Our viticulture research group scores disease and vigour by walking the rows with hand-held cameras. We want a four-wheel vineyard field robot that drives along the rows and images the canopy on one side.

1. Quantity is two a year. This is a premium product: image quality and days in the field matter more than cost.
2. It carries four cameras: a short-wave infrared spectrograph (body 340 × 140 × 134 mm, plus a 110 mm lens), a small line-scan camera, a colour camera and a thermal camera. The complete set weighs 16.5 kg with its housing.
3. On level ground the cameras look out 1.1 to 1.4 m above the soil. They stay level while the robot drives on slopes of up to 15° in any direction.
4. The robot is at most 1.5 m wide, 1.25 m long and 1.9 m high, weighs at most 300 kg, and straddles obstacles 150 mm high.
5. It reaches 2 m/s, climbs 15° on firm soil and turns on the spot at the row's end.
6. The drive supply is 44 V nominal, to suit our chargers. One charge lasts at least 2 hours at 1 m/s on level ground, cameras running.
7. One stop button halts all motion. Without power the robot holds on a 15° slope, and it stops there from full speed within 5 m. People can still push it when the drive batteries are flat.
8. It works in dust, dew, showers and sun. The computer sits in a dry, lockable space.
9. Our satellite receiver has a 5/8-inch, 11-thread socket underneath. It needs clear sky above the rest of the robot, and its pulse times all four cameras.
10. Tyres and the camera set come off in the field without opening any sealed unit.

Processes and suppliers are open.

# The design

**What the slope and the row's end ask**

I estimate 247 kg and calculate with up to 270 kg. On 15° the weight pulls with 270 × 9.81 × sin 15° = 685 N. Rolling on firm soil, at 8% of the load, adds 205 N, so climbing takes 890 N.

Turning is harder on the wheels. I choose skid steering. Steered wheels would spare the turf, but they add at least two driven and braked axes to a robot that mostly drives straight. With a friction of 0.6 and a wheelbase of 800 mm, a turn on the spot asks about 76 N·m at each 420 mm wheel.

A wheelbase of 650 mm would ask only 62 N·m and scuff less, but there the robot would tip at about 0.53 g, and its brakes can reach 0.50 g. The length limit would allow 830 mm, which raises the turn to 79 N·m. I settle on 800 mm, with a track of 876 mm.

**Four wheel modules on clamped tubes**

A welded chassis would need a large jig for two robots a year, and a bent corner could not simply be swapped. Instead, each wheel stands in its own fork of 5 mm S235, laser-cut and bent. Two 38.1 mm square steel tubes run through both forks of a side. Two cross tubes lie directly over the axles, so the load goes straight down into the forks.

In a skid turn each tyre takes 0.6 × 2,650 / 4 = 400 N sideways, 576 mm below the saddle: 230 N·m. Four M6 screws of 7.5 kN clamp each 136 mm saddle to its tube, and that joint opens at 30 kN × 0.136 / 6 = 680 N·m.

Above the base, slotted aluminium profile carries deck, cabinet and antenna. It is sawn to length and can be rearranged for new instruments. The cross tubes run on past the wheels on the camera side to carry the deck's end there, and this overhang adds to the overall width.

**A geared motor inside each hub**

A direct-drive motor would have to give the wheel's 140 N·m peak itself. The frameless motor that fits the hub gives 4.9 N·m rated and 14.5 N·m at a peak, so it needs a reducer. A 15-tooth sun drives three 70-tooth planets on standing pins, and these drive a 156-tooth ring in the drum: 156 / 15 = 10.4 to 1. At 96% efficiency the wheel gets 48 and 140 N·m, rounded down. Four wheels push with 4 × 48 / 0.21 = 914 N rated, against the 890 N needed. Turns use the peak.

The planets' tips pass each other with 2.5 mm to spare. At peak torque each pin carries about 145 / (3 × 0.078) × 2 = 1.2 kN, and the needle bearing is rated for 4.3 kN.

Sun, planets and axles are 42CrMo4. The sun and planets are hobbed and hardened. The ring stays as tempered, because a quench would leave it oval; it is open at both ends for the broach. Drum, covers and motor case are turned from 6061.

The motor's case and the planet carrier stand still between two half axles, and the cable leaves through a 9 mm bore. A torque arm on a 17 mm square takes the reaction to two M8 screws 84 mm apart: 145 / 0.084 = 1.7 kN each.

The tyre's flanges are separate rings. The hub covers are smaller than the tyre's bead seat, so the tyre comes off with gears and seals closed.

**Stopping without power**

A 6 N·m spring brake on each sun shaft holds 62 N·m at the wheel. Together they give 1,190 N against the slope's 685 N. Grip reduces this margin; I estimate 1.3 on grass.

The same force slows the robot with 0.45 to 0.50 g, depending on its final mass. With a wheelbase of 650 mm I estimate that it would tip at 0.53 g, which is too close. The 800 mm raise the limit to 0.53 × 800 / 650 = 0.65 g, and cost more scuffing in a turn. Tipping still needs a test with the full load.

The stop button opens one enable loop through all wheel controllers and the mount's converter. All six spring brakes then close. For pushing, a held button on the cabinet lifts the four wheel brakes from the payload battery. It needs neither a drive pack nor a working controller.

**Keeping 16.5 kg of cameras level**

The robot rolls and pitches as its heading changes on a slope, so one levelling axis is not enough. Two axes cross inside a bellows of rubber-coated fabric, with ±20° of tilt. That leaves 5° for bumps on a 15° slope.

The cameras' centre lies 184 mm above the axes. At full tilt they ask 16.5 × 9.81 × 0.184 × sin 20° = 10 N·m. Braking with 0.5 g adds 14 N·m, and the platform a few more.

A 50 mm frameless motor gives only 0.42 N·m, which rules out direct drive. A planetary reducer with 0.1° of play would shift the image by 3.5 mm at 2 m. I take a strain wave reducer of 100 to 1: 0.42 × 100 × 0.7 = 29 N·m, of which the reducer carries 24 continuously and all of it for as long as a stop lasts. With the platform, braking with 0.45 g asks 28 N·m, close to this limit; for such moments the drive has a peak of 50 N·m. Each axis has a crossed roller bearing at the output, an idler bearing on the far side and a spring brake that holds 50 N·m.

Housings, cradle and cheeks are milled 6061. Eight rubber buffers stop the platform just beyond 20°, before metal meets metal.

**A closed case for the spectrograph**

Six milled 6061 plates leave 416 × 152 × 148 mm inside, enough for the spectrograph. The joints are wiped with sealant. The other three cameras hang on the outside.

Two 6 mm dowels locate platform, case and spectrograph together. Four M6 screws in lugs beyond the case release the whole set from the platform while the case stays closed.

**Power, cabinet and cables**

Two 44 V, 15 Ah packs slide into the front forks, in the room above the tyres. A central pack would compete with the payload battery for space. The tray clears the tyre by 12 mm, so sticky mud will have to be scraped out.

At 1 m/s, rolling takes 212 W. At 75% efficiency, plus 88 W to hold the brakes open and 5 W for the dashboard, that is 376 W: 1,320 Wh / 376 W = 3.5 hours. The 150 Ah payload battery feeds at most about 36 A, which gives 4 hours.

The cabinet is 1.5 mm sheet steel, bent and welded, with a gasketed door, a quarter-turn latch with a key cylinder, and hooded, filtered vents. A split entry frame in its floor takes cables with their plugs on. The camera leads hang in loops that follow the tilt. A trigger board keeps all four cameras in step with the receiver's pulse.

At this volume nearly every made piece is sawn, cut, bent, turned, milled or printed, with no moulds. Printed holders have steel sleeves under their M8 screws.

**Building and servicing it**

Hubs, mount and camera case are closed and tried on the bench. Forks go on the side tubes first, then wheels, cross tubes, frame, payload battery, deck, mount, cameras and cabinet. The drive packs go in last, each held by one thumb screw. With the robot jacked up, a wheel drops out of its open fork slots once its cover, plug, nuts, tab washers and torque-arm screws are off.

**Check against the brief**

Four things are not in the model below yet, and its release waits for them: the door's stay, the data cable's coupling, more rated torque in the hubs, and rain protection for the outer cameras, the spectrograph's supply and other units in the open.

- Size: met, at 1,339 mm wide, 1,220 mm long and 1,683 mm high.
- Mass: 247 kg by estimate; to be weighed.
- Ground clearance: met, at 181 mm under the hub covers' bosses, the lowest point between the wheels.
- Camera height: met, at 1.22 to 1.29 m.
- Levelling: the range is met, at 20° in any direction; steadiness while driving is to be tested.
- Speed: 2.5 m/s by calculation (115 rpm); to be tested.
- Climbing: 914 N against 890 N, if all four wheels grip. The uphill pair carries least and may slip; the other pair then needs more than its rated torque, and peak current lasts only seconds. With the centre of gravity 325 / 0.53 = 613 mm up, the uphill pair carries 2,650 × cos 15° / 2 − 685 × 613 / 800 = 755 N. It grips with 0.6 × 755 = 453 N against its half of 445 N, so with slightly less friction it slips. As the rolling resistance is only estimated, this reserve is too small: a stronger hub motor or a higher gear ratio has to be worked out. To be tested with the full load.
- Turning on the spot: the torque is there, 76 N·m of a 140 N·m peak, but it scuffs turf; to be tested.
- Supply: met, at 44 V.
- Running time: 3.5 hours by calculation; to be tested.
- Stop button and pushing with flat drive packs: provided; to be tried with the wheels raised.
- Holding and stopping on 15°: I estimate 3 to 4 m, with the uphill wheels skidding; to be tested, together with tipping.
- Weather: seals, hoods and gaskets are in place; rain, dust and cabinet heat are to be tested. The three outer cameras, the spectrograph's supply and other units in the open, such as the inertial unit and the pendant, have no specified seal against rain, so sealed versions or covers must be chosen. The closed camera case has no vents for the spectrograph's 50 W; its temperature in full sun has to be worked out. In the open frame the current shunt and the payload battery's minus terminal would lie bare to rain and tools, so each has an insulating cover.
- Lockable computer space: met. A plain wing handle would open to anyone, so this one has a key cylinder.
- Receiver: met. It stands on a 5/8-inch bolt above every post.
- Camera timing: provided; to be tested.
- Field removal: met for the tyres, missed for the camera set. Its case stays closed, but the spectrograph's data cable runs unbroken into the cabinet, whose cable entry must be opened to free it. The cable needs a weatherproof coupling outside the case. Its type and its place beside the moving loop have to be worked out, and it has to be tested at full data rate.
- Cost: not costed. The ring's broach serves only eight rings a year.

Nothing is sprung, so a wheel can lift on rough ground, and on a steep climb the other three must then use peak torque. That stays open until the hubs' rated torque is settled. The cabinet door has a stop at 100° but no stay, so wind can swing it. It needs one that locks it open. How this is anchored on 1.5 mm sheet, and where it lies when the door is shut on its gasket, has to be worked out.

design.py (build123d, millimetres) builds the pieces and their assembly, and ends with product, the parts list, where each made piece names the folder of its shop programs. Its other words: bodies: what moves as one, the first standing still; joins: how the copies of a body hold; joints: a tree, each at 0 in the pose drawn; stops: copies that meet at the end of a range; couples: gears, screws, belts and cables; rolls: how it runs on the floor; cables: drawn only; order: each copy with the way it comes from, and how far; show: about six seconds of the product at work; along: threaded on before the wire is fixed; slings: cloth or cord fast to two bodies; yearly: how many are made in a year; spec: the ratings, loads, sizes and flows of such a product; drives: what moves each axis; tools: tool points with their payload. Part 1 of 5:

FILE: design.py
"""Four-wheel vineyard imaging robot: a skid-steered base of clamped tubes, a frame of slotted
profile, and four cameras on a two-axis stabilising mount."""

from functools import cache, partial
from math import acos, atan2, cos, degrees, hypot, pi, radians, sin, sqrt, tan

from build123d import *


BOTH = (-1, 1)

# ---- Base
TUBE = 38.1  # side of the tubes and profiles, and the grid of their screws
HALF = TUBE / 2
TUBE_WALL, TUBE_CORNER = 3, 4
TRACK, WHEELBASE, AXLE_Z = 876, 800, 210
SIDE_TUBE_LENGTH, SIDE_TUBE_TOP, SIDE_TUBE_X = 1100, 571, 61
CROSS_LENGTH, CROSS_X = 1306, -108
PERFORATED_LENGTH, PERFORATED_X, PERFORATED_Y = 30 * TUBE, -50, (-108, 87)
CLAMP_SHEET, CLAMP_LENGTH, CLAMP_WIDTH, CLAMP_HEIGHT, CLAMP_BOLT, CLAMP_GAP, END_SHEET = 4, 106, 102, 48, 32, 0.8, 6
PERFORATION, TUBE_SLEEVE = 7, 10

# ---- Wheel module, about its axle
FORK_SHEET, FORK_INSIDE = 5, 81
FORK_OUTSIDE = FORK_INSIDE + FORK_SHEET
FORK_TOP_HALF, FORK_FOOT_HALF, FORK_FOOT = 138, 80, -18
FORK_ROOF = SIDE_TUBE_TOP - AXLE_Z
FORK_SEAM = [(46, -FORK_TOP_HALF), (46, -112), (-46, -38), (-46, -22)]  # the forks' fingers; the rear half is its turned copy
TOP_SCREW_X, TOP_SCREW_Y, SADDLE_SCREW_Y, TOP_HOLE = 29, (68, 113), 36, (20, 91)
FORK_BOLT_Y, CLAMP_BOLT_Z, TRAY_BOLT_Z, FORK_SLOT_Z = 105, 303, 236, 312
TRAY_Z, TRAY_SHEET, PACK_HALF, PACK_HEIGHT, PACK_CAP = 222, 3, 65, 52, (-176, -150)
PACK_END, PACK_DOCK, PACK_GROOVE, CRADLE_SCREW = 165, 12, (8, 12), (70, 75)
CONTROLLER_Z, CONTROLLER_HALF, CONTROLLER_SCREW, CONTROLLER_SOCKET, CABLE_SLOT_Y = 155, 60, (57, 48), (18, 32), 62
CONTROLLER_PLUGS, LANE_Z = (36, 12, -12, -36), (255, 266, 274, 281)  # supply, bus in, bus out and brake release, and the heights of their cables
WASHER_SHEET, WASHER_LEG, WASHER_HOOK = 2, 6.2, 18  # the tab washer: half the width of its legs, and where its hook enters the fork
TOP_SHEET, TUBE_SCREW_X, CLAMP_BAR = 6, 52, (20, 30)
TAB_Y, TAB_SCREW_X, TAB_SCREW_Z = 145, 31, 339
COVER_X, COVER_SHEET, COVER_TOP_HALF, COVER_FOOT_HALF, COVER_SHOULDER = 136, 2, 149, 94, 341
COVER_POSTS, COVER_PEG_Z = [(s * 14, FORK_SLOT_Z) for s in BOTH], 60  # the posts lie in line with the inner fork's slot
SADDLE_LENGTH, SADDLE_SHEET, SADDLE_CAP_SHEET, SADDLE_SIDE_SCREW, SADDLE_PLAY = 136, 5, 3, (57, 12), 1.4
SADDLE_BOLTS, SADDLE_BAR = (-48, -30, 30, 48), (30, 20, 1.5)  # the screws under the tube; the bar in it: width, height, corner
CROSS_Z = SIDE_TUBE_TOP + FORK_SHEET + SADDLE_SHEET + HALF

# ---- Geared hub motor, along its axle; +z is the cable's side
TYRE_R, TYRE_HALF, LUGS = 210, 54, 15
BEAD_R, RIM_R, DRUM_HALF, DRUM_BORE_R = 101.5, 112, 36, 88.5  # bead seat of a 4.00-8 tyre
RIM_FACE, SPOKE_FLOOR, SPOKES, RIM_SCREW_R, HUB_FACE, RIM_SEAM, RIM_LUG = 47, 40, 8, 96, 63, 100.8, 3
AXLE_END, AXLE_FLATS, AXLE_BORE, AXLE_FLANGE, AXLE_SCREW_R, TRACK_R, BEARING_Z, END_FLOAT, BREATHER_R = 104, 13, 9, (31, 5), 24, 12, 42, 0.3, 39
ARM_Z, ARM_FLATS, ARM_BOLT, AXLE_SHOULDER_R, AXLE_COLLAR = 69, 17, 42, 11, (16.5, 36)
MODULE, BACKLASH, SUN_TEETH, SUN_SHIFT, PLANET_TEETH, RING_TEETH, PLANETS = 1, 0.08, 15, 0.5, 70, 156, 3
PLANET_R = MODULE * (RING_TEETH - PLANET_TEETH) / 2
CORE_HALF, CORE_WALL, CORE_R, CORE_SCREW_R, GEAR_ROOM = 35, 7, 77.5, 72.5, 13  # the motor and the planets' carrier, which stand still between the axles
GEAR_FACE, PLANET_PIN, PIN_LENGTH, PIN_SEAT, PIN_DRILL, PLANET_BORE_R, RING_R, RING_SCREW_R = 10.8, 10, 22, 4.6, 9.8, 6.99, 88, 84
STATOR_R, ROTOR_BORE_R, HUB_STACK, HUB_BRAKE_Z, HUB_BRAKE_SCREW_R, KEY, KEY_LENGTH = 68, 47, (2, 22), (6, 28), 38, 4, 20

# ---- Frame of slotted profile
RAIL_Z = CROSS_Z + TUBE
RAIL_TOP, PERFORATED_TOP = RAIL_Z + HALF, SIDE_TUBE_TOP + TUBE
LEFT_X, SUPPLY_X, CENTRE_X, RIGHT_X, POST_X = -666, -289, -110, 141, 293  # the five rails, from left to right
RAIL_LENGTH, INNER_RAIL_START = 912, -401
DECK_TOP, DECK_Y, POST_Y = 1001, (-117, 103), (42, 252)
POST_TOP, MAST_TOP, TIE_Z, HOLD_Y = 1494, 1520, 827, (-58, 50)
SLOT_LIP, SLOT_NUT, PLATE, CORE = 2.5, 4.5, 5, 5
BAR_SHEET, BAR_END, RECEIVER_X, RECEIVER_LIFT, CLIP_Z = 6, 62, 2, 9.5, 1395

# ---- Stabilising mount, about the crossing of its axes
PIVOT = Vector(-101, -7, 1070)
TILT = 20
MOUNT_R, MOUNT_WALL, MOUNT_FLOOR, MOUNT_RIM, MOUNT_EAR, GUSSET_ANGLE = 165, 5, 8, -8, (150, 110), 48
FLOOR_TOP = DECK_TOP + MOUNT_FLOOR - PIVOT.Z
PLATFORM_R, PLATFORM_Z, PLATFORM_SHEET, COLLAR_Z, ADAPTER = 172, 80, 10, 63, 12
MOUNT_PLUGS = [(angle - 90, z) for angle in (-14.5, -7.5, 22, 29) for z in (-49, -32)]
MOUNT_SOCKET_Z, CUFF = -44, 14
DRIVE_HALF, DRIVE_SCREW, DRIVE_FEET = 34, 27, [(s * 24, z) for s in BOTH for z in (-12, -22)]
SPLINE_R, SPLINE_PCD, CUP_PCD, CUP_FLOOR, FLANGE_PCD, FLANGE_Z = 30, 54, 19, -21.4, 36, -42
DRIVE_JOINT, STACK_Z, DRIVE_END, DRIVE_COVER, DRIVE_BRAKE_Z, BRAKE_CAP_END, PIN_COLLAR = 4.5, 24, 46, 52, (53, 67), 74, 1.5
SPLINE_SEAT, STATOR_SEAT, OUTPUT_PILOT, FRICTION_SHIM, HUB_SCREW_Z = SPLINE_R + 0.02, 25.02, 10, 0.2, 8.8
HUB_LIP, HUB_SPIGOT, HUB_GAP, NECK_R, RETAINER_R, RETAINER_SHEET, RETAINER_PILOT, RETAINER_GAP = 1.5, 3.3, 0.2, 15, 32, 5, 1.5, 0.15
BUFFER_R, BUFFER_COUNT, BUFFER_TOP, BUFFER_D, BUFFER_HEIGHT, BUFFER_SCREW = 132, 8, 33, 20, 6, 16
CRADLE_SHEET, CRADLE_HALF, PITCH_SHIFT, CHEEK, CHEEK_SCREW, CHEEK_DOWEL, BED = 8, 42.5, 5, 10, 22, 9, 7

# ---- Cameras, about the middle of the large imager
IMAGER_LENGTH, IMAGER_DEPTH, IMAGER_HEIGHT, IMAGER_WALL, IMAGER_LID, IMAGER_SHIFT = 440, 176, 164, 12, 8, 33
IMAGER = PIVOT + Vector(IMAGER_SHIFT, 0, PLATFORM_Z + PLATFORM_SHEET + ADAPTER + IMAGER_HEIGHT / 2)
WALL_HALF, LID_SCREW_X, LID_SCREW_Y, END_SCREW_Z = IMAGER_HEIGHT / 2 - IMAGER_LID, (-200, -100, 0, 100, 200), 81, (-49, -28, 28, 49)
IMAGER_FEET, IMAGER_DOWEL_Y, ADAPTER_LUG, LID_END_SCREW, SMALL_IMAGER = (85, 35), 58, (50, 103), 46, (-146, -9)
DOWEL_SLOT = 1  # by so much a dowel's slot is longer than wide

# ---- Cabinet, about the foot of its back
CABINET = Vector(348, 155, 842)
CABINET_HALF, CABINET_DEPTH, CABINET_SHEET, DOOR_X, DOOR_Z = 185, 176, 1.5, 194, (3, 438)
EAVE, RIDGE, VISOR, VISOR_FOOT = 459, (54, 483), (201, 465), 446
VENT, FAN_SCREW, LOCK, HINGE_Z, BACKPLATE_X = (82, 215), 52.5, (-120, 220), (80, 360), 12.5
STRAP_Z, STRAP_REACH = (515, 50), 115
ENTRY_X, ENTRY_PITCH, ENTRY_HEIGHT, BACKPLATE_SHEET, GRILLE_R, DOOR_STOP = 110, 22, 17, 6, 54, 100
FOAM, FOAM_SQUEEZED = 6, 4  # door gasket
HOOD_HALF, HOOD_DEPTH, HOOD_WALL = 73, 30, 3
VENT_SHEET, FILTER_R, FILTER_SHEET, HOOD_LIFT, HOOD_SCREW = 2.5, 60, 10, 10, (63, -80, 13)
ENTRY_ROWS, CHARGE_AT, RELEASE_AT = 11, (58, 70), (112, 70)  # the last two in the rear wall

# ---- Dashboard and small units
STALK_X, STALK_SIDE, STALK_WALL, STALK_CORNER, STALK_Z, U_BOLT_Z, STALK_PLATE = 20, 25.4, 2, 3, (335, 750), 38, 8
DISPLAY, DISPLAY_TILT, DISPLAY_HALF, DISPLAY_DEPTH, DISPLAY_ROOF = Vector(-18, -522, 742), 28, 80, 55, 5
BATTERY_X, BATTERY_Y, SUPPLY_FOOT_HOLE = (-90, 100), (-252, 231), 4
STOP_HOLES, STOP_SHEET, PAD, PAD_SQUEEZED, PAD_X = (15, 17), 3, 6, 5.3, (-55, 65)  # what holds the battery

# ---- Materials and finishes
STEEL, STRONG_STEEL, SHEET_STEEL = "mild steel S235", "structural steel S355", "steel DC01"
ALLOY = "alloy steel 42CrMo4"  # bought quenched and tempered to 30 HRC
ALU, PROFILE_ALU, SHEET_ALU = "aluminium 6061-T6", "aluminium 6063-T6", "aluminium 5052-H32"
CREAM, BLACK, GREY, WHITE = "#ebe7d6 paint", "#1c1d1f paint", "#5d6066 paint", "#e3e7ec paint"
SILVER, ORANGE, BLUE, PLASTIC = "aluminium", "#f2561d paint", "#62b4ee plastic", "black plastic"
X, Y, Z = Vector(1, 0, 0), Vector(0, 1, 0), Vector(0, 0, 1)
CUT = Mode.SUBTRACT
RIB = 0.04  # the soft ribs of bought plugs stand 0.5 over their holes; they are drawn as pressed flat
LIMITER_HOLE = 13.4  # every M8 screw through a printed piece bears on a steel sleeve
PITCH = {2.5: 0.45, 3: 0.5, 4: 0.7, 5: 0.8, 6: 1, 8: 1.25, 16: 2, 25: 1.5}
CLEAR = {3: 3.4, 4: 4.5, 5: 5.5, 6: 6.6, 8: 9}

PIECES, MAKERS = {}, {}


def piece(name, **entry):
    """Enters a piece in the parts list."""

    def enter(function):
        PIECES[name], MAKERS[name] = entry, cache(function)
        return MAKERS[name]

    return enter


def made(name, material, finish, **more):
    return piece(name, folder=name.lower().replace(" ", "_"), material=material, finish=finish, **more)


def bought(name, sold_as, material, finish, grams, **more):
    return piece(name, bought=sold_as, material=material, finish=finish, grams=grams, **more)


def tapped(d, points, along, depth):
    return [{"male": False, "d": d, "pitch": PITCH[d], "from": list(p), "to": list(Vector(p) + along * depth)} for p in points]


# ---- Features, used inside a BuildPart
def polar(r, angle, z=0):
    return (r * cos(radians(angle)), r * sin(radians(angle)), z)


def circle_of(r, count, z=0, start=0):
    return [polar(r, start + 360 * k / count, z) for k in range(count)]


def four(x, y, z=0):
    return [(i * x, j * y, z) for i in BOTH for j in BOTH]


def lifted(points, z):
    return [Vector(p) + Z * z for p in points]


def outline(points):
    """A face through (x, y) or (x, y, corner radius)."""
    with BuildSketch(mode=Mode.PRIVATE) as sketch:
        area = sum(a[0] * b[1] - b[0] * a[1] for a, b in zip(points, [*points[1:], points[0]]))
        Polygon(*[tuple(p[:2]) for p in (points if area > 0 else points[::-1])], align=None)
        for p in points:
            if len(p) > 2 and p[2]:
                fillet(sketch.vertices().sort_by_distance((*p[:2], 0))[0], p[2])
    return sketch.sketch.face()


def rectangle(x0, x1, y0, y1, r=0):
    return [(x0, y0, r), (x1, y0, r), (x1, y1, r), (x0, y1, r)]


def prism(points, start, end, plane=Plane.XY, mode=Mode.ADD):
    extrude(plane.offset(start) * outline(points), end - start, dir=plane.z_dir, mode=mode)


def block(x0, x1, y0, y1, z0, z1, r=0, mode=Mode.ADD):
    prism(rectangle(x0, x1, y0, y1, r), z0, z1, mode=mode)


def rods(d, points, along, length, mode=Mode.ADD):
    with Locations(*[Plane(Vector(p), z_dir=along) for p in points]):
        Cylinder(d / 2, length, align=(Align.CENTER, Align.CENTER, Align.MIN), mode=mode)


def holes(d, points, along, depth):
    rods(d, points, along, depth, CUT)


def countersinks(d, points, along, depth):
    """Seats and clearance holes for ISO 10642 screws."""
    holes(CLEAR[d], points, along, depth)
    with Locations(*[Plane(Vector(p), z_dir=along) for p in points]):
        Cone(1.12 * d, d / 2, 0.62 * d, align=(Align.CENTER, Align.CENTER, Align.MIN), mode=CUT)


def chamfered(profile):
    """The corners of a profile of (r, z) or (r, z, chamfer)."""
    out = []
    for a, p, b in zip([profile[-1], *profile], profile, [*profile[1:], profile[0]]):
        for q in (a, b) if len(p) > 2 else ():
            share = p[2] / hypot(q[0] - p[0], q[1] - p[1])
            out.append((p[0] + (q[0] - p[0]) * share, p[1] + (q[1] - p[1]) * share))
        out += [p] if len(p) == 2 else []
    return out


def turned(profile, mode=Mode.ADD, at=Location()):
    """Revolves a profile about z."""
    revolve(at * (Plane.XZ * outline(chamfered(profile))), Axis.Z.located(at), mode=mode)


def bore(steps):
    """A stepped bore about z through (r, z) or (r, z, lead-in), from one face to the other."""
    profile = [(0, steps[0][1])]
    for k, p in enumerate(steps):
        if len(p) == 2:
            profile.append(p)
        else:
            inward = 1 if steps[k + 1 if k == 0 else k - 1][1] > p[1] else -1
            profile += [(p[0] + p[2], p[1]), (p[0], p[1] + inward * p[2])][::1 if k == 0 else -1]
    return profile + [(0, steps[-1][1])]


def ring(r0, r1, z0, z1):
    return [(r0, z0), (r1, z0), (r1, z1), (r0, z1)]


def fold(plane, a, b, angle, t, r):
    """Bends the sheet on plane up (or down) along its edge a to b. Gives the leg's plane: x from b to a, y outward."""
    a, b = plane.from_local_coords(tuple(a[:2])), plane.from_local_coords(tuple(b[:2]))
    back = (a - b).normalized()
    axis = Axis(b + plane.z_dir * (t + r if angle > 0 else -r), back if angle > 0 else -back)
    edge = Face(Wire.make_polygon([b, a, a + plane.z_dir * t, b + plane.z_dir * t]))
    revolve(edge, axis, abs(angle))
    start = Vertex(*b).rotate(axis, abs(angle))
    return Plane(Vector(start), back, plane.z_dir.rotate(Axis((0, 0, 0), axis.direction), abs(angle)))


def flange(plane, a, b, angle, t, r, leg, corner=0):
    """A fold with a plain leg."""
    leg_plane, length = fold(plane, a, b, angle, t, r), hypot(b[0] - a[0], b[1] - a[1])
    prism([(0, 0), (length, 0), (length, leg, corner), (0, leg, corner)], 0, t, leg_plane)
    return leg_plane


def channel(width, length, t, r, height, corner=0, z=0):
    """A bent U with its web on z and its flanges rising at y = +-length / 2."""
    x, y = width / 2, length / 2 - t - r
    block(-x, x, -y, y, z, z + t)
    for s in BOTH:
        flange(Plane.XY.offset(z), (s * x, s * y), (-s * x, s * y), 90, t, r, height - t - r, corner)


def square_tube(length, side=TUBE, wall=TUBE_WALL, r=TUBE_CORNER):
    """A tube along x."""
    h = side / 2
    prism(rectangle(-h, h, -h, h, r), -length / 2, length / 2, Plane.YZ)
    prism(rectangle(wall - h, h - wall, wall - h, h - wall, r - wall), -length / 2, length / 2, Plane.YZ, CUT)


# ---- Standard parts. Screws that have no locking nut go in with medium thread locker
HEADS = {
    "ISO7380": ("Button screw", {3: (5.7, 1.65, 2), 4: (7.6, 2.2, 2.5), 5: (9.5, 2.75, 3), 6: (10.5, 3.3, 4), 8: (14, 4.4, 5)}),
    "ISO4762": ("Cap screw", {2.5: (4.5, 2.5, 2), 3: (5.5, 3, 2.5), 4: (7, 4, 3), 5: (8.5, 5, 4), 6: (10, 6, 5), 8: (13, 8, 6)}),
    "ISO10642": ("Countersunk screw", {3: (6.72, 1.86, 2), 4: (8.96, 2.48, 2.5), 5: (11.2, 3.1, 3), 6: (13.44, 3.72, 4), 8: (17.92, 4.96, 5)}),
    "TAPPING": ("Tapping screw", {3.5: (7, 2.6, 2.5), 4.8: (9.1, 4, 3)}),
    "ISO4017": ("Hexagon bolt", {5: (8, 3.5, 0), 6: (10, 4, 0), 8: (13, 5.3, 0)}),
}
NUTS = {5: (8, 5, 11.8), 6: (10, 6, 14.2), 8: (13, 8, 17.9), 16: (24, 16, 34.5)}  # DIN 6923: flats, height, flange
BEARINGS = {6005: (25, 32, 47, 12), 6800: (10, 12.9, 19, 5), 6901: (12, 15.8, 24, 6), 6902: (15, 19.2, 28, 7)}
BEARING_FLANGES = {6800: (21, 1)}


def seat(number):
    """The radius of a bearing's seat, N7."""
    return BEARINGS[number][2] / 2 - 0.01


def sliding_seat(number):
    """The radius of a seat in which the outer ring floats, H7."""
    return BEARINGS[number][2] / 2 + 0.01


def journal(number):
    """The radius of a bearing's journal, k5."""
    return BEARINGS[number][0] / 2 + 0.004


def tight(d):
    """The reamed hole that grips a pin."""
    return round(d - 0.02, 2)


def easy(d):
    """The reamed hole that comes off a pin."""
    return round(d + 0.02, 2)


def hexagon(flats):
    return [p[:2] for p in circle_of(flats / sqrt(3), 6)]


def make_screw(standard, d, length):
    across, high, key = HEADS[standard][1][d]
    with BuildPart() as part:
        if standard == "ISO10642":
            turned([(0, -length), (d / 2, -length), (d / 2, -high), (across / 2, 0), (0, 0)])
        elif standard == "ISO7380":
            turned([(0, -length), (d / 2, -length), (d / 2, 0), (across / 2, 0), (0.44 * across, 0.5 * high), (0.27 * across, high), (0, high)])
        else:
            rods(d, [(0, 0, 0)], -Z, length)
            prism(hexagon(across), 0, high) if standard == "ISO4017" else rods(across, [(0, 0, 0)], Z, high)
        if key:
            top = 0 if standard == "ISO10642" else high
            prism(hexagon(key), top - 0.55 * high, top, mode=CUT)
    return part.part


def make_set_screw(d, length):
    with BuildPart() as part:
        turned([(0, -length), (d / 2, -length, 0.6), (d / 2, 0), (0, 0)])
        prism(hexagon(d / 2), -0.4 * length, 0, mode=CUT)
    return part.part


def make_nut(d, flats, high, collar=0):
    with BuildPart() as part:
        prism(hexagon(flats), 0, high)
        if collar:
            rods(collar, [(0, 0, 0)], Z, 0.15 * d)
        holes(d, [(0, 0, 0)], Z, high)
    return part.part


def make_weld_nut():  # as welded, with its projections melted flat
    with BuildPart() as part:
        prism(hexagon(14), 0, 6.5)
        rods(WELD_NUT_HOLE - 0.1, [(0, 0, 0)], -Z, 0.9)  # the centring collar
        holes(8, [(0, 0, -1)], Z, 8)
    return part.part


def make_clinch_nut():
    with BuildPart() as part:
        turned([(2, -0.9), (CLINCH_HOLE / 2, -0.9), (CLINCH_HOLE / 2, 0), (3.95, 0), (3.95, 2), (2, 2)])
    return part.part


def make_insert():
    with BuildPart() as part:
        turned(ring(2, 2.5, -6, 0))
    return part.part


def make_o_ring(bore, cord):
    with BuildPart() as part:
        Torus((bore + cord) / 2, cord / 2)
    return part.part


def make_flanged_race(number):
    (_, race, outside, width), (across, thick) = BEARINGS[number], BEARING_FLANGES[number]
    with BuildPart() as part:
        turned([(race / 2 + 0.2, 0), (across / 2, 0), (across / 2, thick), (outside / 2, thick), (outside / 2, width), (race / 2 + 0.2, width)])
    return part.part


def make_sleeve(bore, outside, length):
    with BuildPart() as part:
        Cylinder(outside / 2, length, align=(Align.CENTER, Align.CENTER, Align.MIN))
        if bore:
            holes(bore, [(0, 0, 0)], Z, length)
    return part.part


def standard_part(name, sold_as, function, *sizes, **more):
    if name not in PIECES:
        piece(name, bought=sold_as, **more)(partial(function, *sizes))
    return name


def screw(standard, d, length):
    size = f"{'' if standard == 'TAPPING' else 'M'}{d}x{length}"
    return standard_part(f"{HEADS[standard][0]} {size}", f"{standard} {size}", make_screw, standard, d, length, finish="zinc steel")


button, cap, sunk, bolt = (partial(screw, s) for s in ("ISO7380", "ISO4762", "ISO10642", "ISO4017"))
tapping, PILOT = partial(screw, "TAPPING", 3.5), 2.7


def steel_part(name, sold_as, grams, function, *sizes, **more):
    return standard_part(name, sold_as, function, *sizes, material="steel", finish="zinc steel", grams=round(grams, 2), **more)


def nut(d):
    return steel_part(f"Flange nut M{d}", f"serrated flange nut M{d}, class 8, zinc plated, DIN 6923", d ** 3 / 70, make_nut, d, *NUTS[d], threads=tapped(d, [(0, 0, 0)], Z, NUTS[d][1]))


def sleeve(name, sold_as, bore, outside, length):
    """A bought steel washer, shim or spacer."""
    return steel_part(name, f"{sold_as}, {bore:g} x {outside:g} x {length:g}", (outside ** 2 - bore ** 2) * length / 162, make_sleeve, bore, outside, length)


def make_limiter():
    with BuildPart() as part:
        turned([(4.2, 0.1), (6.5, 0.1), (6.5, PLATE), (9, PLATE), (9, PLATE + 1), (4.2, PLATE + 1)])
    return part.part


HEAVY_WASHER, WASHER, CLINCH_HOLE, WELD_NUT_HOLE = 3, 1.6, 5.4, 10.5
heavy_washer = sleeve("Heavy washer M6", "heavy washer DIN 7349 M6", 6.4, 17, HEAVY_WASHER)
large_washer = sleeve("Large washer M6", "large washer ISO 7093 M6", 6.4, 18, WASHER)
limiter = steel_part("Limiter", "flanged compression limiter for M8, 13 x 5, flange 18 x 1", 4.5, make_limiter)
weld_nut = steel_part("Weld nut M8", "hexagon weld nut M8, DIN 929", 6, make_weld_nut, threads=tapped(8, [(0, 0, -0.9)], Z, 7.4))
lock_nut = standard_part("Lock nut M5", "ISO7040 M5", make_nut, 5, 8, 6.2)
clinch_nut = standard_part("Clinch nut M4", "CLINCH M4", make_clinch_nut)
brass_insert = standard_part("Insert M4", "INSERT M4x6", make_insert)
sealing_washer = sleeve("Bonded seal M8", "bonded seal M8, nitrile", 8.7, 14, 1)


def set_screw(d, length):
    return standard_part(f"Set screw M{d}x{length}", f"ISO4026 M{d}x{length}", make_set_screw, d, length)


def dowel(d, length):
    return standard_part(f"Dowel {d}x{length}", f"ISO2338 {d}x{length}", make_sleeve, 0, d, length)


def bearing(number):
    bore, race, outside, width = BEARINGS[number]
    return (standard_part(f"Bearing {number} inner", f"BEARING {number}", make_sleeve, bore, race, width),
            standard_part(f"Bearing {number} outer", f"BEARING {number}", make_sleeve, race + 0.4, outside, width))


def locating_bearing(number):
    """Both its rings are pressed, so its clearance is C3."""
    bore, race, outside, width = BEARINGS[number]
    sold_as, grams = f"deep groove ball bearing {number}-2RS C3, {bore} x {outside} x {width}", (outside ** 2 - bore ** 2) * width / 220
    return (steel_part(f"Bearing {number} inner", sold_as, 0.3 * grams, make_sleeve, bore, race, width),
            steel_part(f"Bearing {number} outer", sold_as, 0.7 * grams, make_sleeve, race + 0.4, outside, width))


def flanged_bearing(number):
    """Both its rings are pressed, so its clearance is C3."""
    bore, race, outside, width = BEARINGS[number]
    sold_as, grams = f"flanged ball bearing F{number}-2RS C3, {bore} x {outside} x {width}", (outside ** 2 - bore ** 2) * width / 220
    return (steel_part(f"Flanged bearing {number} inner", sold_as, 0.3 * grams, make_sleeve, bore, race, width),
            steel_part(f"Flanged bearing {number} outer", sold_as, 0.7 * grams, make_flanged_race, number))


@bought("Wave washer", "wave spring washer for bearing 626, 18.6 x 15.3 x 0.25, 25 N", "spring steel", "bright steel", 0.172, flexible=True)
def make_wave_washer():  # 1.9 high when free, 1 as fitted
    wave = lambda r: Edge.make_spline([polar(r, a, 0.375 + 0.375 * cos(radians(3 * a))) for a in range(0, 360, 10)], periodic=True)
    with BuildPart() as part:
        extrude(Face.make_surface_from_curves(wave(7.65), wave(9.3)), 0.25, dir=Z)
    return part.part


# ---- Hub motor; all but the rim's face and the tyre is inside
# A sun on the rotor drives three plain planets on standing pins, and these the ring in the drum: 156 / 15 = 10.4 to 1, in grease. The sun turns at 1,200 rpm at most, the teeth run at 0.9 m/s.
# 4.9 and 14.5 N m x 10.4 x 0.96 give 49 and 145 N m. The carrier passes this to the axle by screws and dowels, and the axle to the torque arm by a square.
# The spring brake holds 6 x 10.4 = 62 N m at each wheel, 1,190 N in all: more than the rated drive, and 0.45 g, where the robot tips at 0.65 g.
# The robot is rated for slopes of 15 degrees. There the brakes hold 1.6 times the pull (1.3 on grass), and stop it from full speed in 3 to 4 m, with the uphill wheels skidding.
GEAR_Z = (CORE_WALL - CORE_HALF, CORE_WALL - CORE_HALF + GEAR_ROOM)  # the faces of the two plates
GEAR_MIDDLE, CASE_Z, END_WALL_Z = sum(GEAR_Z) / 2, GEAR_Z[1] + CORE_WALL, CORE_HALF - CORE_WALL
FLANGE_TOP, SHOULDER_Z, TRACK_Z = CORE_HALF + AXLE_FLANGE[1], BEARING_Z - END_FLOAT / 2, (BEARING_Z + 12.5, HUB_FACE + 2)
AXLE_SCREWS, AXLE_DOWELS = circle_of(AXLE_SCREW_R, 6, start=30), circle_of(AXLE_SCREW_R, 2, start=60)
CORE_SCREWS = [polar(CORE_SCREW_R, 360 * (k + 0.5) / PLANETS + a) for k in range(PLANETS) for a in (-22, 0, 22)]
CORE_DOWEL, PLANET_PLACES, HUB_BRAKE_SCREWS = [(CORE_SCREW_R, 0, 0)], circle_of(PLANET_R, PLANETS), circle_of(HUB_BRAKE_SCREW_R, 3, start=60)
WHEEL_JOURNAL_R, LEAD_IN = BEARINGS[6005][0] / 2 - 0.01, 0.4  # g6: the standing inner rings slide on
FLATS_Z = FORK_INSIDE - 0.5
SQUARE_NECK = [(10, ARM_Z), (10, FLATS_Z, 0.8), (8, FLATS_Z)]  # it ends short of the fork, which the torque arm alone touches
PLAIN_NECK = [(8, ARM_Z)]


def axle_profile(neck, stock=0):
    """The seal's track is smaller than the journal, hardened, ground, and led into by a cone. stock: what is left for grinding.
    The nut, at 100 N m, pulls with 31 kN: 310 MPa on the shoulder, which the torque arm or the collar spreads to under 70 MPa on the fork."""
    pilot, (flange_r, _), journal_r, track_r = sliding_seat(6800) - 0.03, AXLE_FLANGE, WHEEL_JOURNAL_R + stock, TRACK_R + stock
    return [(0, CORE_HALF - 1), (pilot, CORE_HALF - 1, 0.3), (pilot, CORE_HALF), (flange_r, CORE_HALF, 0.5), (flange_r, FLANGE_TOP, 0.5), (15, FLANGE_TOP), (15, SHOULDER_Z), (journal_r, SHOULDER_Z),
            (journal_r, TRACK_Z[0], 0.2), (track_r, TRACK_Z[0]), (track_r, TRACK_Z[1] - 3 * stock), (AXLE_SHOULDER_R, TRACK_Z[1] + 3), (AXLE_SHOULDER_R, ARM_Z), *neck, (8, AXLE_END, 1.3), (0, AXLE_END)]


def flanged_axle(neck):
    turned(axle_profile(neck))
    for s in BOTH:
        block(*sorted((s * AXLE_FLATS / 2, s * 20)), -20, 20, FLATS_Z, AXLE_END, mode=CUT)
    countersinks(5, lifted(AXLE_SCREWS, FLANGE_TOP), -Z, AXLE_FLANGE[1])
    holes(easy(5), lifted(AXLE_DOWELS, CORE_HALF), Z, AXLE_FLANGE[1])


@made("Axle", ALLOY, "steel")
def make_axle():  # the cable runs straight through, and is potted in; the potting is left out
    with BuildPart() as part:
        flanged_axle(SQUARE_NECK)
        with Locations((0, 0, (ARM_Z + FORK_INSIDE) / 2)), PolarLocations(ARM_FLATS / 2 + 5, 4):
            Box(10, 20, FORK_INSIDE - ARM_Z, mode=CUT)
        turned(bore([(AXLE_BORE / 2, CORE_HALF - 1), (AXLE_BORE / 2, AXLE_END, 0.8)]), CUT)
    return part.part


@made("Stub axle", ALLOY, "steel")
def make_stub_axle():
    with BuildPart() as part:
        flanged_axle(PLAIN_NECK)
    return part.part


COLLAR_PROFILE = [(AXLE_COLLAR[0] / 2, ARM_Z), (AXLE_COLLAR[1] / 2, ARM_Z, 1), (AXLE_COLLAR[1] / 2, FORK_INSIDE, 1), (AXLE_COLLAR[0] / 2, FORK_INSIDE)]


@made("Axle collar", ALLOY, "blackened steel")
def make_axle_collar():  # between the stub axle's shoulder and the inner fork
    with BuildPart() as part:
        turned(COLLAR_PROFILE)
    return part.part


def axle_holes(s):
    """For the screws and dowels of the axle on the side s."""
    for d, points in ((5, AXLE_SCREWS), (tight(5), AXLE_DOWELS)):
        holes(d, [(x, s * y, s * CORE_HALF) for x, y, _ in points], -Z * s, CORE_WALL)


CASE_BORE_R, LEAD_GROOVE = STATOR_R + 0.02, (54, 14, 3.5)  # the groove's length, width and depth
CASE_PROFILE = [(CASE_BORE_R, CASE_Z, 0.5), (CORE_R, CASE_Z, 0.5), (CORE_R, CASE_Z + 16), (STATOR_R + 3.5, CASE_Z + 22), (STATOR_R + 3.5, CORE_HALF, 1), (sliding_seat(6800), CORE_HALF, LEAD_IN),
                (sliding_seat(6800), END_WALL_Z), (STATOR_R - 1.5, END_WALL_Z), (STATOR_R - 1.5, HUB_STACK[1]), (CASE_BORE_R, HUB_STACK[1])]


@made("Motor case", ALU, SILVER)
def make_motor_case():
    length, width, depth = LEAD_GROOVE
    with BuildPart() as part:
        turned(CASE_PROFILE)
        with BuildSketch(Plane.XY.offset(END_WALL_Z)):
            SlotCenterPoint((length / 2, 0), (length, 0), width)  # the leads are potted into it, clear of the rotor
        extrude(amount=depth, mode=CUT)
        axle_holes(1)
        holes(4, lifted(HUB_BRAKE_SCREWS, END_WALL_Z), Z, CORE_WALL)
        holes(4, lifted(CORE_SCREWS, CASE_Z), Z, 14)
        holes(easy(4), lifted(CORE_DOWEL, CASE_Z), Z, 8)
    return part.part


HUB_MOTOR = "frameless brushless motor, stator and rotor set, 136 outside, 20 stack, 94 bore, 48 V 600 W, 4.9 N m at 14 A, 14.5 N m at 40 A, Hall sensors and thermistor"


@bought("Hub stator", HUB_MOTOR, "laminated steel and copper", "copper", 1000)
def make_hub_stator():
    z0, z1 = HUB_STACK
    with BuildPart() as part:
        turned([(53, z0), (54, z0), (54, z0 - 5), (66, z0 - 5), (66, z0), (STATOR_R, z0), (STATOR_R, z1), (66, z1), (66, z1 + 5), (54, z1 + 5), (54, z1), (53, z1)])
    return part.part


@bought("Hub rotor", HUB_MOTOR, "steel ring with neodymium magnets", "steel", 260)
def make_hub_rotor():
    with BuildPart() as part:
        turned(ring(ROTOR_BORE_R, 52.4, *HUB_STACK))
    return part.part


ROTOR_SPACER, KEYWAY_TO = 2.5, 7.8
KEY_Z = GEAR_Z[1] + BEARINGS[6901][3] + ROTOR_SPACER
BELL_PROFILE = [(tight(12) / 2, KEY_Z, LEAD_IN), (12, KEY_Z, 0.5), (12, HUB_STACK[0]), (ROTOR_BORE_R - 0.02, HUB_STACK[0], 0.5), (ROTOR_BORE_R - 0.02, HUB_STACK[1]), (49, HUB_STACK[1]),
                (49, HUB_STACK[1] + 1.5), (44.5, HUB_STACK[1] + 1.5), (44.5, HUB_STACK[0] + 3), (tight(12) / 2, HUB_STACK[0] + 3)]


def keyway(z0, z1):
    block(0, KEYWAY_TO, -KEY / 2, KEY / 2, z0, z1, mode=CUT)


@made("Rotor bell", ALLOY, "steel")
def make_rotor_bell():
    with BuildPart() as part:
        turned(BELL_PROFILE)
        keyway(KEY_Z, HUB_STACK[1])
    return part.part


HUB_BRAKE = "slim spring-applied brake 86 x 22, 6 N m, bore 12 with keyway, 24 V 22 W"


def brake_body(r, z0, z1, disc_r, hub_r, screws, d):
    """A closed brake. Its friction plate, armature, springs and coil are drawn as one."""
    turned([(hub_r + 0.6, z0), (r, z0, 0.5), (r, z1, 0.5), (hub_r + 0.6, z1), (hub_r + 0.6, z0 + 5.2), (disc_r + 0.5, z0 + 5.2), (disc_r + 0.5, z0 + 2.3), (hub_r + 0.6, z0 + 2.3)])
    holes(CLEAR[d], lifted(screws, z0), Z, z1 - z0)


def brake_disc(bore_r, z0, disc_r, hub_r):
    turned(ring(bore_r, hub_r, z0 + 0.5, z0 + 8.5))
    turned(ring(hub_r, disc_r, z0 + 2.5, z0 + 5))


@bought("Hub brake", HUB_BRAKE, "steel", "zinc steel", 830)
def make_hub_brake():
    with BuildPart() as part:
        brake_body(43, *HUB_BRAKE_Z, 32.5, 10, HUB_BRAKE_SCREWS, 4)
        holes(8, lifted(HUB_BRAKE_SCREWS, HUB_BRAKE_Z[0]), Z, 3)
    return part.part


@bought("Hub brake disc", HUB_BRAKE, "steel with friction linings", "grey steel", 60)
def make_hub_brake_disc():
    with BuildPart() as part:
        brake_disc(6.01, HUB_BRAKE_Z[0], 32.5, 10)
        keyway(*HUB_BRAKE_Z)
    return part.part


def pin_seats(z, along):
    """Blind, so that no pin can wander; the small hole lets the air out and a punch in."""
    holes(tight(PLANET_PIN), lifted(PLANET_PLACES, z), along, PIN_SEAT)
    with Locations(*[Plane(p + along * PIN_SEAT, z_dir=along) for p in lifted(PLANET_PLACES, z)]):
        Cone(PIN_DRILL / 2, 0, 0.3 * PIN_DRILL, align=(Align.CENTER, Align.CENTER, Align.MIN), mode=CUT)
    holes(CLEAR[4], lifted(PLANET_PLACES, z), along, CORE_WALL + 1)


SUPPORT_PROFILE = [(seat(6901), GEAR_Z[1], LEAD_IN), (CORE_R, GEAR_Z[1], 0.5), (CORE_R, CASE_Z, 0.5), (STATOR_R - 0.01, CASE_Z), (STATOR_R - 0.01, CASE_Z + 1, 0.3), (10.5, CASE_Z + 1),
                   (10.5, GEAR_Z[1] + BEARINGS[6901][3]), (seat(6901), GEAR_Z[1] + BEARINGS[6901][3])]


@made("Support plate", ALU, SILVER)
def make_support_plate():  # with its sealed bearing it keeps the grease from motor and brake
    with BuildPart() as part:
        turned(SUPPORT_PROFILE)
        pin_seats(GEAR_Z[1], Z)
        for d, points in ((CLEAR[4], CORE_SCREWS), (tight(4), CORE_DOWEL)):
            holes(d, lifted(points, GEAR_Z[1]), Z, CORE_WALL + 1)
    return part.part


CARRIER_R, CARRIER_RIM_Z = CORE_SCREW_R + 4, 3 - CORE_HALF
CARRIER_PROFILE = [(sliding_seat(6800), -CORE_HALF, LEAD_IN), (67, -CORE_HALF, 0.5), (67, CARRIER_RIM_Z), (CARRIER_R, CARRIER_RIM_Z), (CARRIER_R, GEAR_Z[0], 0.3), (sliding_seat(6800), GEAR_Z[0], LEAD_IN)]


@made("Carrier plate", ALU, SILVER)
def make_carrier_plate():
    with BuildPart() as part:
        turned(CARRIER_PROFILE)
        axle_holes(-1)
        pin_seats(GEAR_Z[0], -Z)
        holes(CLEAR[4], lifted(CORE_SCREWS, -CORE_HALF), Z, CORE_WALL)
    return part.part


def flank(teeth, k, s, radii, thicker, z):
    """Points on the side s of the k-th involute tooth of 20 degrees, which is so much thicker than half the pitch."""
    base, involute = MODULE * teeth / 2 * cos(radians(20)), lambda a: tan(a) - a
    half = lambda r: degrees((pi / 2 + thicker / MODULE) / teeth + involute(radians(20)) - involute(acos(min(1, base / r))))
    return [polar(r, 360 * k / teeth + s * half(r), z) for r in radii]


def gear_teeth(teeth, inner, outer, thicker, z0, z1, mode=Mode.ADD):
    """A wheel with a tooth on +x, or the opening of an internal gear with a gap there."""
    start = max(inner, MODULE * teeth / 2 * cos(radians(20)))
    radii, edges = (inner, start, (3 * start + 2 * outer) / 5, outer), []
    for k in range(teeth):
        up, down, following = (flank(teeth, k + j, s, radii, thicker, z0) for j, s in ((0, -1), (0, 1), (1, -1)))
        edges += [Edge.make_three_point_arc(*up[1:]), Edge.make_line(up[3], down[3]), Edge.make_three_point_arc(*down[:0:-1]), Edge.make_line(down[0], following[0])]
        edges += [Edge.make_line(*side[:2]) for side in (up, down) if start > inner]
    extrude(Face(Wire(edges)), z1 - z0, dir=Z, mode=mode)


def tip_and_root(teeth, shift=0):
    return MODULE * (teeth / 2 + shift + 1), MODULE * (teeth / 2 + shift - 1.25)


SUN_Z, KEY_FLOOR = (GEAR_Z[0] + 0.5, GEAR_Z[1] - 0.5), 3.5
KEY_SEAT = Plane((KEY_FLOOR, 0, KEY_Z + KEY_LENGTH / 2), Z, X)


def sun_profile(r, stock=0):
    """r: the radius under the teeth. Nothing else stands above their roots, so the hob runs out freely."""
    end, small, large = GEAR_Z[0] - BEARINGS[6800][3], journal(6800) + stock, journal(6901) + stock
    return [(0, end), (small, end, LEAD_IN + stock), (small, GEAR_Z[0]), (6.3, GEAR_Z[0]), (6.3, SUN_Z[0]), (r, SUN_Z[0]), (r, SUN_Z[1]), (6.7, SUN_Z[1]), (6.7, GEAR_Z[1]), (large, GEAR_Z[1]),
            (large, HUB_STACK[0] + 3), (5.98, HUB_STACK[0] + 4), (5.98, KEY_Z + KEY_LENGTH + 2, LEAD_IN), (0, KEY_Z + KEY_LENGTH + 2)]


@made("Sun shaft", ALLOY, "steel")
def make_sun_shaft():  # at peak torque its flanks bear 940 MPa, and are hardened
    tip, root = tip_and_root(SUN_TEETH, SUN_SHIFT)
    with BuildPart() as part:
        turned(sun_profile(root - 0.2))
        gear_teeth(SUN_TEETH, root, tip, 2 * SUN_SHIFT * MODULE * tan(radians(20)) - BACKLASH, *SUN_Z)
        with BuildSketch(KEY_SEAT):
            SlotOverall(KEY_LENGTH, KEY)
        extrude(amount=KEY, mode=CUT)
    return part.part


@bought("Sun key", f"parallel key DIN6885 A {KEY} x {KEY} x {KEY_LENGTH}, steel C45", "steel C45", "bright steel", 2.4)
def make_sun_key():
    with BuildPart() as part:
        with BuildSketch():
            SlotOverall(KEY_LENGTH, KEY)
        extrude(amount=KEY)
        chamfer(part.faces().sort_by(Axis.Z)[0].edges() + part.faces().sort_by(Axis.Z)[-1].edges(), 0.2)
    return part.part


@made("Planet", ALLOY, "steel")
def make_planet():
    tip, root = tip_and_root(PLANET_TEETH)
    with BuildPart() as part:
        gear_teeth(PLANET_TEETH, root, tip, -BACKLASH, -GEAR_FACE / 2, GEAR_FACE / 2)
        turned(bore([(PLANET_BORE_R, -GEAR_FACE / 2, LEAD_IN), (PLANET_BORE_R, GEAR_FACE / 2, LEAD_IN)]), CUT)
        holes(11, circle_of(21, 6, -GEAR_FACE / 2), Z, GEAR_FACE)
    return part.part


NEEDLE_BEARING = "drawn cup needle bearing HK1010, 10 x 14 x 10"  # it bears 1.2 kN at peak torque, of 4.3, at 256 rpm at most
NEEDLE_BEARING_BORE = 10  # shaft diameter, inside the needles
NEEDLE_BEARING_OD = 14  # outside diameter, once pressed in
NEEDLE_BEARING_L = 10  # width
NEEDLE_BEARING_NEEDLE = 1.5  # needle diameter
NEEDLE_BEARING_N = 18  # needles
NEEDLE_BEARING_WALL = 0.5  # cup wall


@bought("Needle cup", NEEDLE_BEARING, "case-hardened sheet steel", "bright steel", 2.25)
def make_needle_bearing_cup():
    with BuildPart() as cup:
        Cylinder(NEEDLE_BEARING_OD / 2, NEEDLE_BEARING_L)
        fillet(cup.edges().filter_by(GeomType.CIRCLE), 0.8 * NEEDLE_BEARING_WALL)  # drawn and rolled over
        Cylinder(NEEDLE_BEARING_OD / 2 - NEEDLE_BEARING_WALL, NEEDLE_BEARING_L - 2 * NEEDLE_BEARING_WALL, mode=Mode.SUBTRACT)
        Cylinder(NEEDLE_BEARING_BORE / 2 + 0.2 * NEEDLE_BEARING_NEEDLE, NEEDLE_BEARING_L, mode=Mode.SUBTRACT)  # the lips keep the cage in
    return Pos(0, 0, NEEDLE_BEARING_L / 2) * cup.part


@bought("Needle cage", NEEDLE_BEARING, "bearing steel 100Cr6 needles in a steel cage", "bright steel", 1.84)
def make_needle_bearing_needles():
    middle, room = (NEEDLE_BEARING_BORE + NEEDLE_BEARING_NEEDLE) / 2, NEEDLE_BEARING_L - 2 * NEEDLE_BEARING_WALL
    with BuildPart() as needles:
        Cylinder(middle + 0.25 * NEEDLE_BEARING_NEEDLE, room - 0.2)  # the cage
        Cylinder(middle - 0.2 * NEEDLE_BEARING_NEEDLE, room, mode=Mode.SUBTRACT)
        with PolarLocations(middle, NEEDLE_BEARING_N):
            Cylinder(NEEDLE_BEARING_NEEDLE / 2 - 0.01, room - 0.4 * NEEDLE_BEARING_NEEDLE - 0.6)
    return Pos(0, 0, NEEDLE_BEARING_L / 2) * needles.part


planet_pin = steel_part("Planet pin", f"hardened and ground pin {PLANET_PIN} h6 x {PIN_LENGTH}, 60 HRC", 13.6, make_sleeve, 0, PLANET_PIN, PIN_LENGTH)
thrust_washer = sleeve("Thrust washer", "hardened thrust washer AS 1024", 10.1, 24, 1)
carrier_spacer = sleeve("Carrier spacer", "steel spacer for M4", 4.3, 7, GEAR_ROOM)
rotor_spacer = sleeve("Rotor spacer", "steel spacer ring", 12.1, 15.5, ROTOR_SPACER)
RING_Z, RING_TIP, RING_ROOT = (GEAR_Z[0] + 1, GEAR_Z[1] - 1), MODULE * (RING_TEETH / 2 - 0.85), MODULE * (RING_TEETH / 2 + 1.25)
RING_DOWELS, RING_SCREWS = circle_of(RING_SCREW_R, 2), circle_of(RING_SCREW_R, 6, start=30)


def ring_profile(bore_r):
    return [(bore_r, RING_Z[0]), (RING_R, RING_Z[0], 0.5), (RING_R, RING_Z[1], 0.8), (bore_r, RING_Z[1])]


@made("Driven ring", ALLOY, "steel")
def make_driven_ring():  # open at both ends for the broach. Its flanks bear 310 MPa at peak torque, and stay as tempered: a quench would leave it oval
    with BuildPart() as part:
        turned(ring_profile(RING_TIP - 1))
        gear_teeth(RING_TEETH, RING_TIP, RING_ROOT, BACKLASH, *RING_Z, CUT)
        for d, points in ((easy(4), RING_DOWELS), (CLEAR[4], RING_SCREWS)):
            holes(d, lifted(points, RING_Z[0]), Z, GEAR_ROOM)
    return part.part


O_RING_CORNER, DRUM_WEB = 2.75, 7  # the corner squeezes the 2 mm cord by 20%

DRUM_PROFILE = [(DRUM_BORE_R, -DRUM_HALF, O_RING_CORNER), (BEAD_R, -DRUM_HALF, 0.8), (BEAD_R, -14), (93, -14), (93, 14), (BEAD_R, 14), (BEAD_R, DRUM_HALF, 0.8), (DRUM_BORE_R, DRUM_HALF, O_RING_CORNER),
                (DRUM_BORE_R, RING_Z[1] + DRUM_WEB), (80, RING_Z[1] + DRUM_WEB), (80, RING_Z[1]), (RING_R + 0.05, RING_Z[1]), (RING_R + 0.05, RING_Z[0] + 1), (DRUM_BORE_R, RING_Z[0])]
RIM_SCREWS, HUB_SCREWS = circle_of(RIM_SCREW_R, SPOKES, start=180 / SPOKES), circle_of(RIM_SCREW_R, 4, start=45)
VALVE_AT = (0, -RIM_SCREW_R, 0)


@made("Drum", ALU, SILVER)
def make_drum():
    with BuildPart() as part:
        turned(DRUM_PROFILE)
        for s in BOTH:
            holes(5, lifted(RIM_SCREWS + HUB_SCREWS, s * DRUM_HALF), -Z * s, 15)
        holes(5, [Vector(VALVE_AT) + Z * DRUM_HALF], -Z, DRUM_HALF - 14)  # the air's way into the well
        for d, points in ((tight(4), RING_DOWELS), (4, RING_SCREWS)):
            holes(d, lifted(points, RING_Z[1]), Z, DRUM_WEB)
    return part.part


RIM_PROFILE = [(17.5, HUB_FACE, 0.5), (17.5, BEARING_Z + 12), (seat(6005), BEARING_Z + 12), (seat(6005), FLANGE_TOP + 1.5, 0.5), (AXLE_FLANGE[0] + 2, FLANGE_TOP + 1.5), (AXLE_FLANGE[0] + 2, DRUM_HALF),
               (85.5, DRUM_HALF), (85.5, 31), (DRUM_BORE_R - 0.04, 31, 0.5), (DRUM_BORE_R - 0.04, DRUM_HALF), (RIM_SEAM, DRUM_HALF), (RIM_SEAM, RIM_FACE, 0.5), (29, RIM_FACE), (29, HUB_FACE, 1)]


@made("Rim cover", ALU, BLACK)
def make_rim_cover():  # smaller than the tyre's bore, so it stays on when the tyre comes off
    with BuildPart() as part:
        turned(RIM_PROFILE)
        with BuildSketch(Plane.XY.offset(SPOKE_FLOOR)) as pockets:
            Circle(RIM_R)
            with PolarLocations(RIM_R / 2 + 20, SPOKES), Locations((0, -8), (0, 8)):
                Rectangle(RIM_R, 4, mode=CUT)  # paired spokes
            Circle(46, mode=CUT)
            fillet(pockets.vertices(), 4.5)  # corners for an 8 mm cutter
        extrude(amount=RIM_FACE - SPOKE_FLOOR, mode=CUT)
        holes(CLEAR[5], lifted([*RIM_SCREWS, *HUB_SCREWS, VALVE_AT], DRUM_HALF), Z, SPOKE_FLOOR - DRUM_HALF)
        holes(6, [(BREATHER_R, 0, DRUM_HALF)], Z, RIM_FACE - DRUM_HALF)
    return part.part


RIM_LUG_Z, RIM_NOTCH = SPOKE_FLOOR + RIM_LUG, (84, RIM_SEAM + 0.5, 13.5, 3)  # the notch: from, to, half its width, corner
RIM_RING_PROFILE = [(RIM_SEAM + 0.1, DRUM_HALF, 0.8), (RIM_R, DRUM_HALF, 1.5), (RIM_R, RIM_FACE, 1.5), (103, RIM_FACE, 0.5), (103, RIM_LUG_Z), (91, RIM_LUG_Z), (91, SPOKE_FLOOR), (RIM_SEAM + 0.1, SPOKE_FLOOR)]


@made("Rim ring", ALU, SILVER)
def make_rim_ring():  # the tyre's flange; its lugs lie between the spokes
    x0, x1, half, corner = RIM_NOTCH
    with BuildPart() as part:
        turned(RIM_RING_PROFILE)
        with BuildSketch(Plane.XY.offset(DRUM_HALF)), PolarLocations((x0 + x1) / 2, SPOKES):
            RectangleRounded(x1 - x0, 2 * half, corner)
        extrude(amount=RIM_FACE - DRUM_HALF, mode=CUT)
        holes(CLEAR[5], lifted(RIM_SCREWS, SPOKE_FLOOR), Z, RIM_LUG)
    return part.part


@bought("Shaft seal", "rotary shaft seal 24 x 35 x 7, type AS with dust lip, nbr", "rubber NBR", "black rubber", 6.5)
def make_shaft_seal():
    lip = TRACK_R - 0.1
    with BuildPart() as part:
        turned([(lip, 0), (14, 0), (14, 5), (16, 5), (16, 0), (17.6, 0), (17.6, 7), (lip, 7), (lip, 6), (13, 5), (13, 3.5), (lip, 2)])
    return part.part


standard_part("Rim O-ring", "ORING 177x2", make_o_ring, 2 * DRUM_BORE_R, 2)


@bought("Hub breather", "pressure equalising plug M6 with watertight membrane and seal", "stainless steel 304", "stainless steel", 3,
        threads=[{"male": True, "d": 6, "pitch": 1, "from": [0, 0, 0], "to": [0, 0, -8]}])
def make_hub_breather():
    with BuildPart() as part:
        prism(hexagon(10), 0, 4)
        turned(ring(1.5, 3, -8, 0))
    return part.part


@bought("Tyre valve", "tubeless tyre valve, M5 stem with thread sealant, with cap", "brass", "brass", 8, threads=[{"male": True, "d": 5, "pitch": 0.8, "from": [0, 0, 0], "to": [0, 0, -12]}])
def make_tyre_valve():
    with BuildPart() as part:
        turned([(1, -12), (2.5, -12), (2.5, 0), (4.5, 0), (4.5, 4), (3, 4), (3, 12), (4, 12), (4, 21, 1), (0, 21), (0, 10), (1, 10)])
    return part.part


@bought("Tyre", "tubeless tyre 4.00-8 with chevron lugs, 420 x 108", "rubber NR", "#2b2b2d rubber", 3000)
def make_tyre():
    bead, crown = BEAD_R - 0.3, TYRE_R - 10
    outside = [(bead, DRUM_HALF), (RIM_R + 2, DRUM_HALF), (130, TYRE_HALF - 1, 30), (crown - 5, TYRE_HALF - 1, 17)]
    inside = [(crown - 13, TYRE_HALF - 9, 18), (133, TYRE_HALF - 9, 20), (RIM_R + 5, DRUM_HALF - 9), (bead, DRUM_HALF - 9)]
    both_sides = lambda half, middle: [*half, middle, *((r, -z, *corner) for r, z, *corner in half[::-1])]
    lugs = []
    for s in BOTH:
        with BuildPart() as lug:
            prism([(r, s * z) for r, z in [(195, -10), (191, 30), (174, 47), (174, TYRE_HALF - 0.5), (201, TYRE_HALF), (TYRE_R - 1.6, 24), (TYRE_R - 1.8, -10)]], -40, 40, Plane.XZ)
            prism([(y, s * z) for y, z in [(-28, -2), (10, 40), (13, 60), (39, 60), (36, 37), (-10, -10)]], 150, 220, Plane.YZ, Mode.INTERSECT)
        lugs.append(lug.part)
    with BuildPart() as part:
        revolve(Plane.XZ * outline(both_sides(outside, (crown, 0, 150)) + both_sides(inside[::-1], (crown - 8, 0, 150))[::-1]), Axis.Z)
        for s in BOTH:
            for r in (146, 164):  # sidewall ribs
                turned(ring(r, r + 3, *sorted((s * (TYRE_HALF - 2), s * TYRE_HALF))))
        for k, lug in enumerate(lugs):
            with PolarLocations(0, LUGS, (k + 0.3) * 180 / LUGS):
                add(lug)
    return part.part


ARM_SQUARE = ARM_FLATS + 0.06


@made("Torque arm", ALLOY, "blackened steel")
def make_torque_arm():
    end = ARM_BOLT + 13
    with BuildPart() as part:
        prism([(end, -9, 6), (end, 9, 6), (0, 18, 30), (-end, 9, 6), (-end, -9, 6), (0, -18, 30)], ARM_Z, FORK_INSIDE)
        block(-ARM_SQUARE / 2, ARM_SQUARE / 2, -ARM_SQUARE / 2, ARM_SQUARE / 2, ARM_Z, FORK_INSIDE, mode=CUT)
        holes(8, [(s * ARM_BOLT, 0, ARM_Z) for s in BOTH], Z, FORK_INSIDE - ARM_Z)
    return part.part


@made("Tab washer", STEEL, "zinc steel")
def make_tab_washer():  # its upper leg hooks into a closed hole of the fork, and keeps the axle in its slot under a slack nut
    t, w, low = WASHER_SHEET, WASHER_LEG, FORK_FOOT + 2
    with BuildPart() as part:
        with BuildSketch():
            Circle(15.5)
            with Locations((0, (low + WASHER_HOOK) / 2)):
                Rectangle(2 * w, WASHER_HOOK - low)
            with BuildSketch(mode=CUT):
                Circle(8.2)
                Rectangle(AXLE_FLATS + 0.3, 20, mode=Mode.INTERSECT)
        extrude(amount=t)
        flange(Plane.XY, (w, WASHER_HOOK), (-w, WASHER_HOOK), -90, t, t, 7)
        flange(Plane.XY, (-w, low), (w, low), -90, t, t, 7)
    return part.part


# ---- Wheel module
FORK_PLANE = Plane.YZ.offset(FORK_INSIDE)
TOP_SCREWS = [p[:2] for y in TOP_SCREW_Y for p in four(TOP_SCREW_X, y)]
SADDLE_SCREWS = [p[:2] for p in four(TOP_SCREW_X, SADDLE_SCREW_Y)]
CONTROLLER_FEET = four(*CONTROLLER_SCREW)
FORK_BOLTS = [(s * FORK_BOLT_Y, z) for z in (CLAMP_BOLT_Z, TRAY_BOLT_Z) for s in BOTH]


def fork(angle, leg):
    """A fork plate on the +x side, with flanges at angle; its top reaches over the side tubes."""
    t, top = FORK_SHEET, FORK_ROOF - FORK_SHEET
    prism([(-FORK_FOOT_HALF, FORK_FOOT), (FORK_FOOT_HALF, FORK_FOOT), (FORK_TOP_HALF, top - 6), (FORK_TOP_HALF, top), (-FORK_TOP_HALF, top), (-FORK_TOP_HALF, top - 6)], 0, t, FORK_PLANE)
    for s in BOTH:
        ends = [(s * FORK_FOOT_HALF, FORK_FOOT), (s * FORK_TOP_HALF, top - 6)][::s]
        flange(FORK_PLANE, *ends, angle, t, t, leg, 8)
    fold(FORK_PLANE, (FORK_TOP_HALF, top), (-FORK_TOP_HALF, top), -90, t, t)
    seam = [(x + 0.4, y) for x, y in FORK_SEAM + [(-x, -y) for x, y in FORK_SEAM[::-1]]]
    prism([(FORK_INSIDE - t, FORK_TOP_HALF), (FORK_INSIDE - t, -FORK_TOP_HALF), *seam], FORK_ROOF, FORK_ROOF + t)
    own = [(TOP_SCREW_X, s * TOP_SCREW_Y[0]) for s in BOTH] + [(s * TOP_SCREW_X, TOP_SCREW_Y[1]) for s in BOTH]
    countersinks(6, [(x, y, FORK_ROOF + t) for x, y in own], -Z, t)
    holes(CLEAR[6], [(s * TOP_SCREW_X, -SADDLE_SCREW_Y, FORK_ROOF) for s in BOTH], Z, t)
    holes(9, four(*TOP_HOLE, FORK_ROOF), Z, t)
    holes(CLEAR[8], [(FORK_INSIDE, y, z) for y, z in FORK_BOLTS], X, t)
    w = AXLE_FLATS / 2 + 0.1
    with BuildSketch(FORK_PLANE, mode=Mode.PRIVATE) as slot:
        Circle(8.05)
        Rectangle(2 * w, 40, align=(Align.CENTER, Align.MAX))
        Rectangle(2 * w, 80, mode=Mode.INTERSECT)
    extrude(slot.sketch, t, mode=CUT)
    prism(rectangle(-w - 0.4, w + 0.4, WASHER_HOOK, WASHER_HOOK + t, 0.5), 0, t, FORK_PLANE, CUT)  # for the tab washer's hook


@made("Inner fork", STEEL, CREAM)
def make_inner_fork():
    with BuildPart() as part:
        fork(45, 21)
        prism(rectangle(-25, 25, FORK_SLOT_Z - 11, FORK_SLOT_Z + 11, 10), 0, FORK_SHEET, FORK_PLANE, CUT)
    return part.part


def cable_slot(y, more=0):
    return rectangle(y - 28 - more, y + 28 + more, LANE_Z[0] - 6 - more, LANE_Z[-1] + 6 + more, 8 + more)
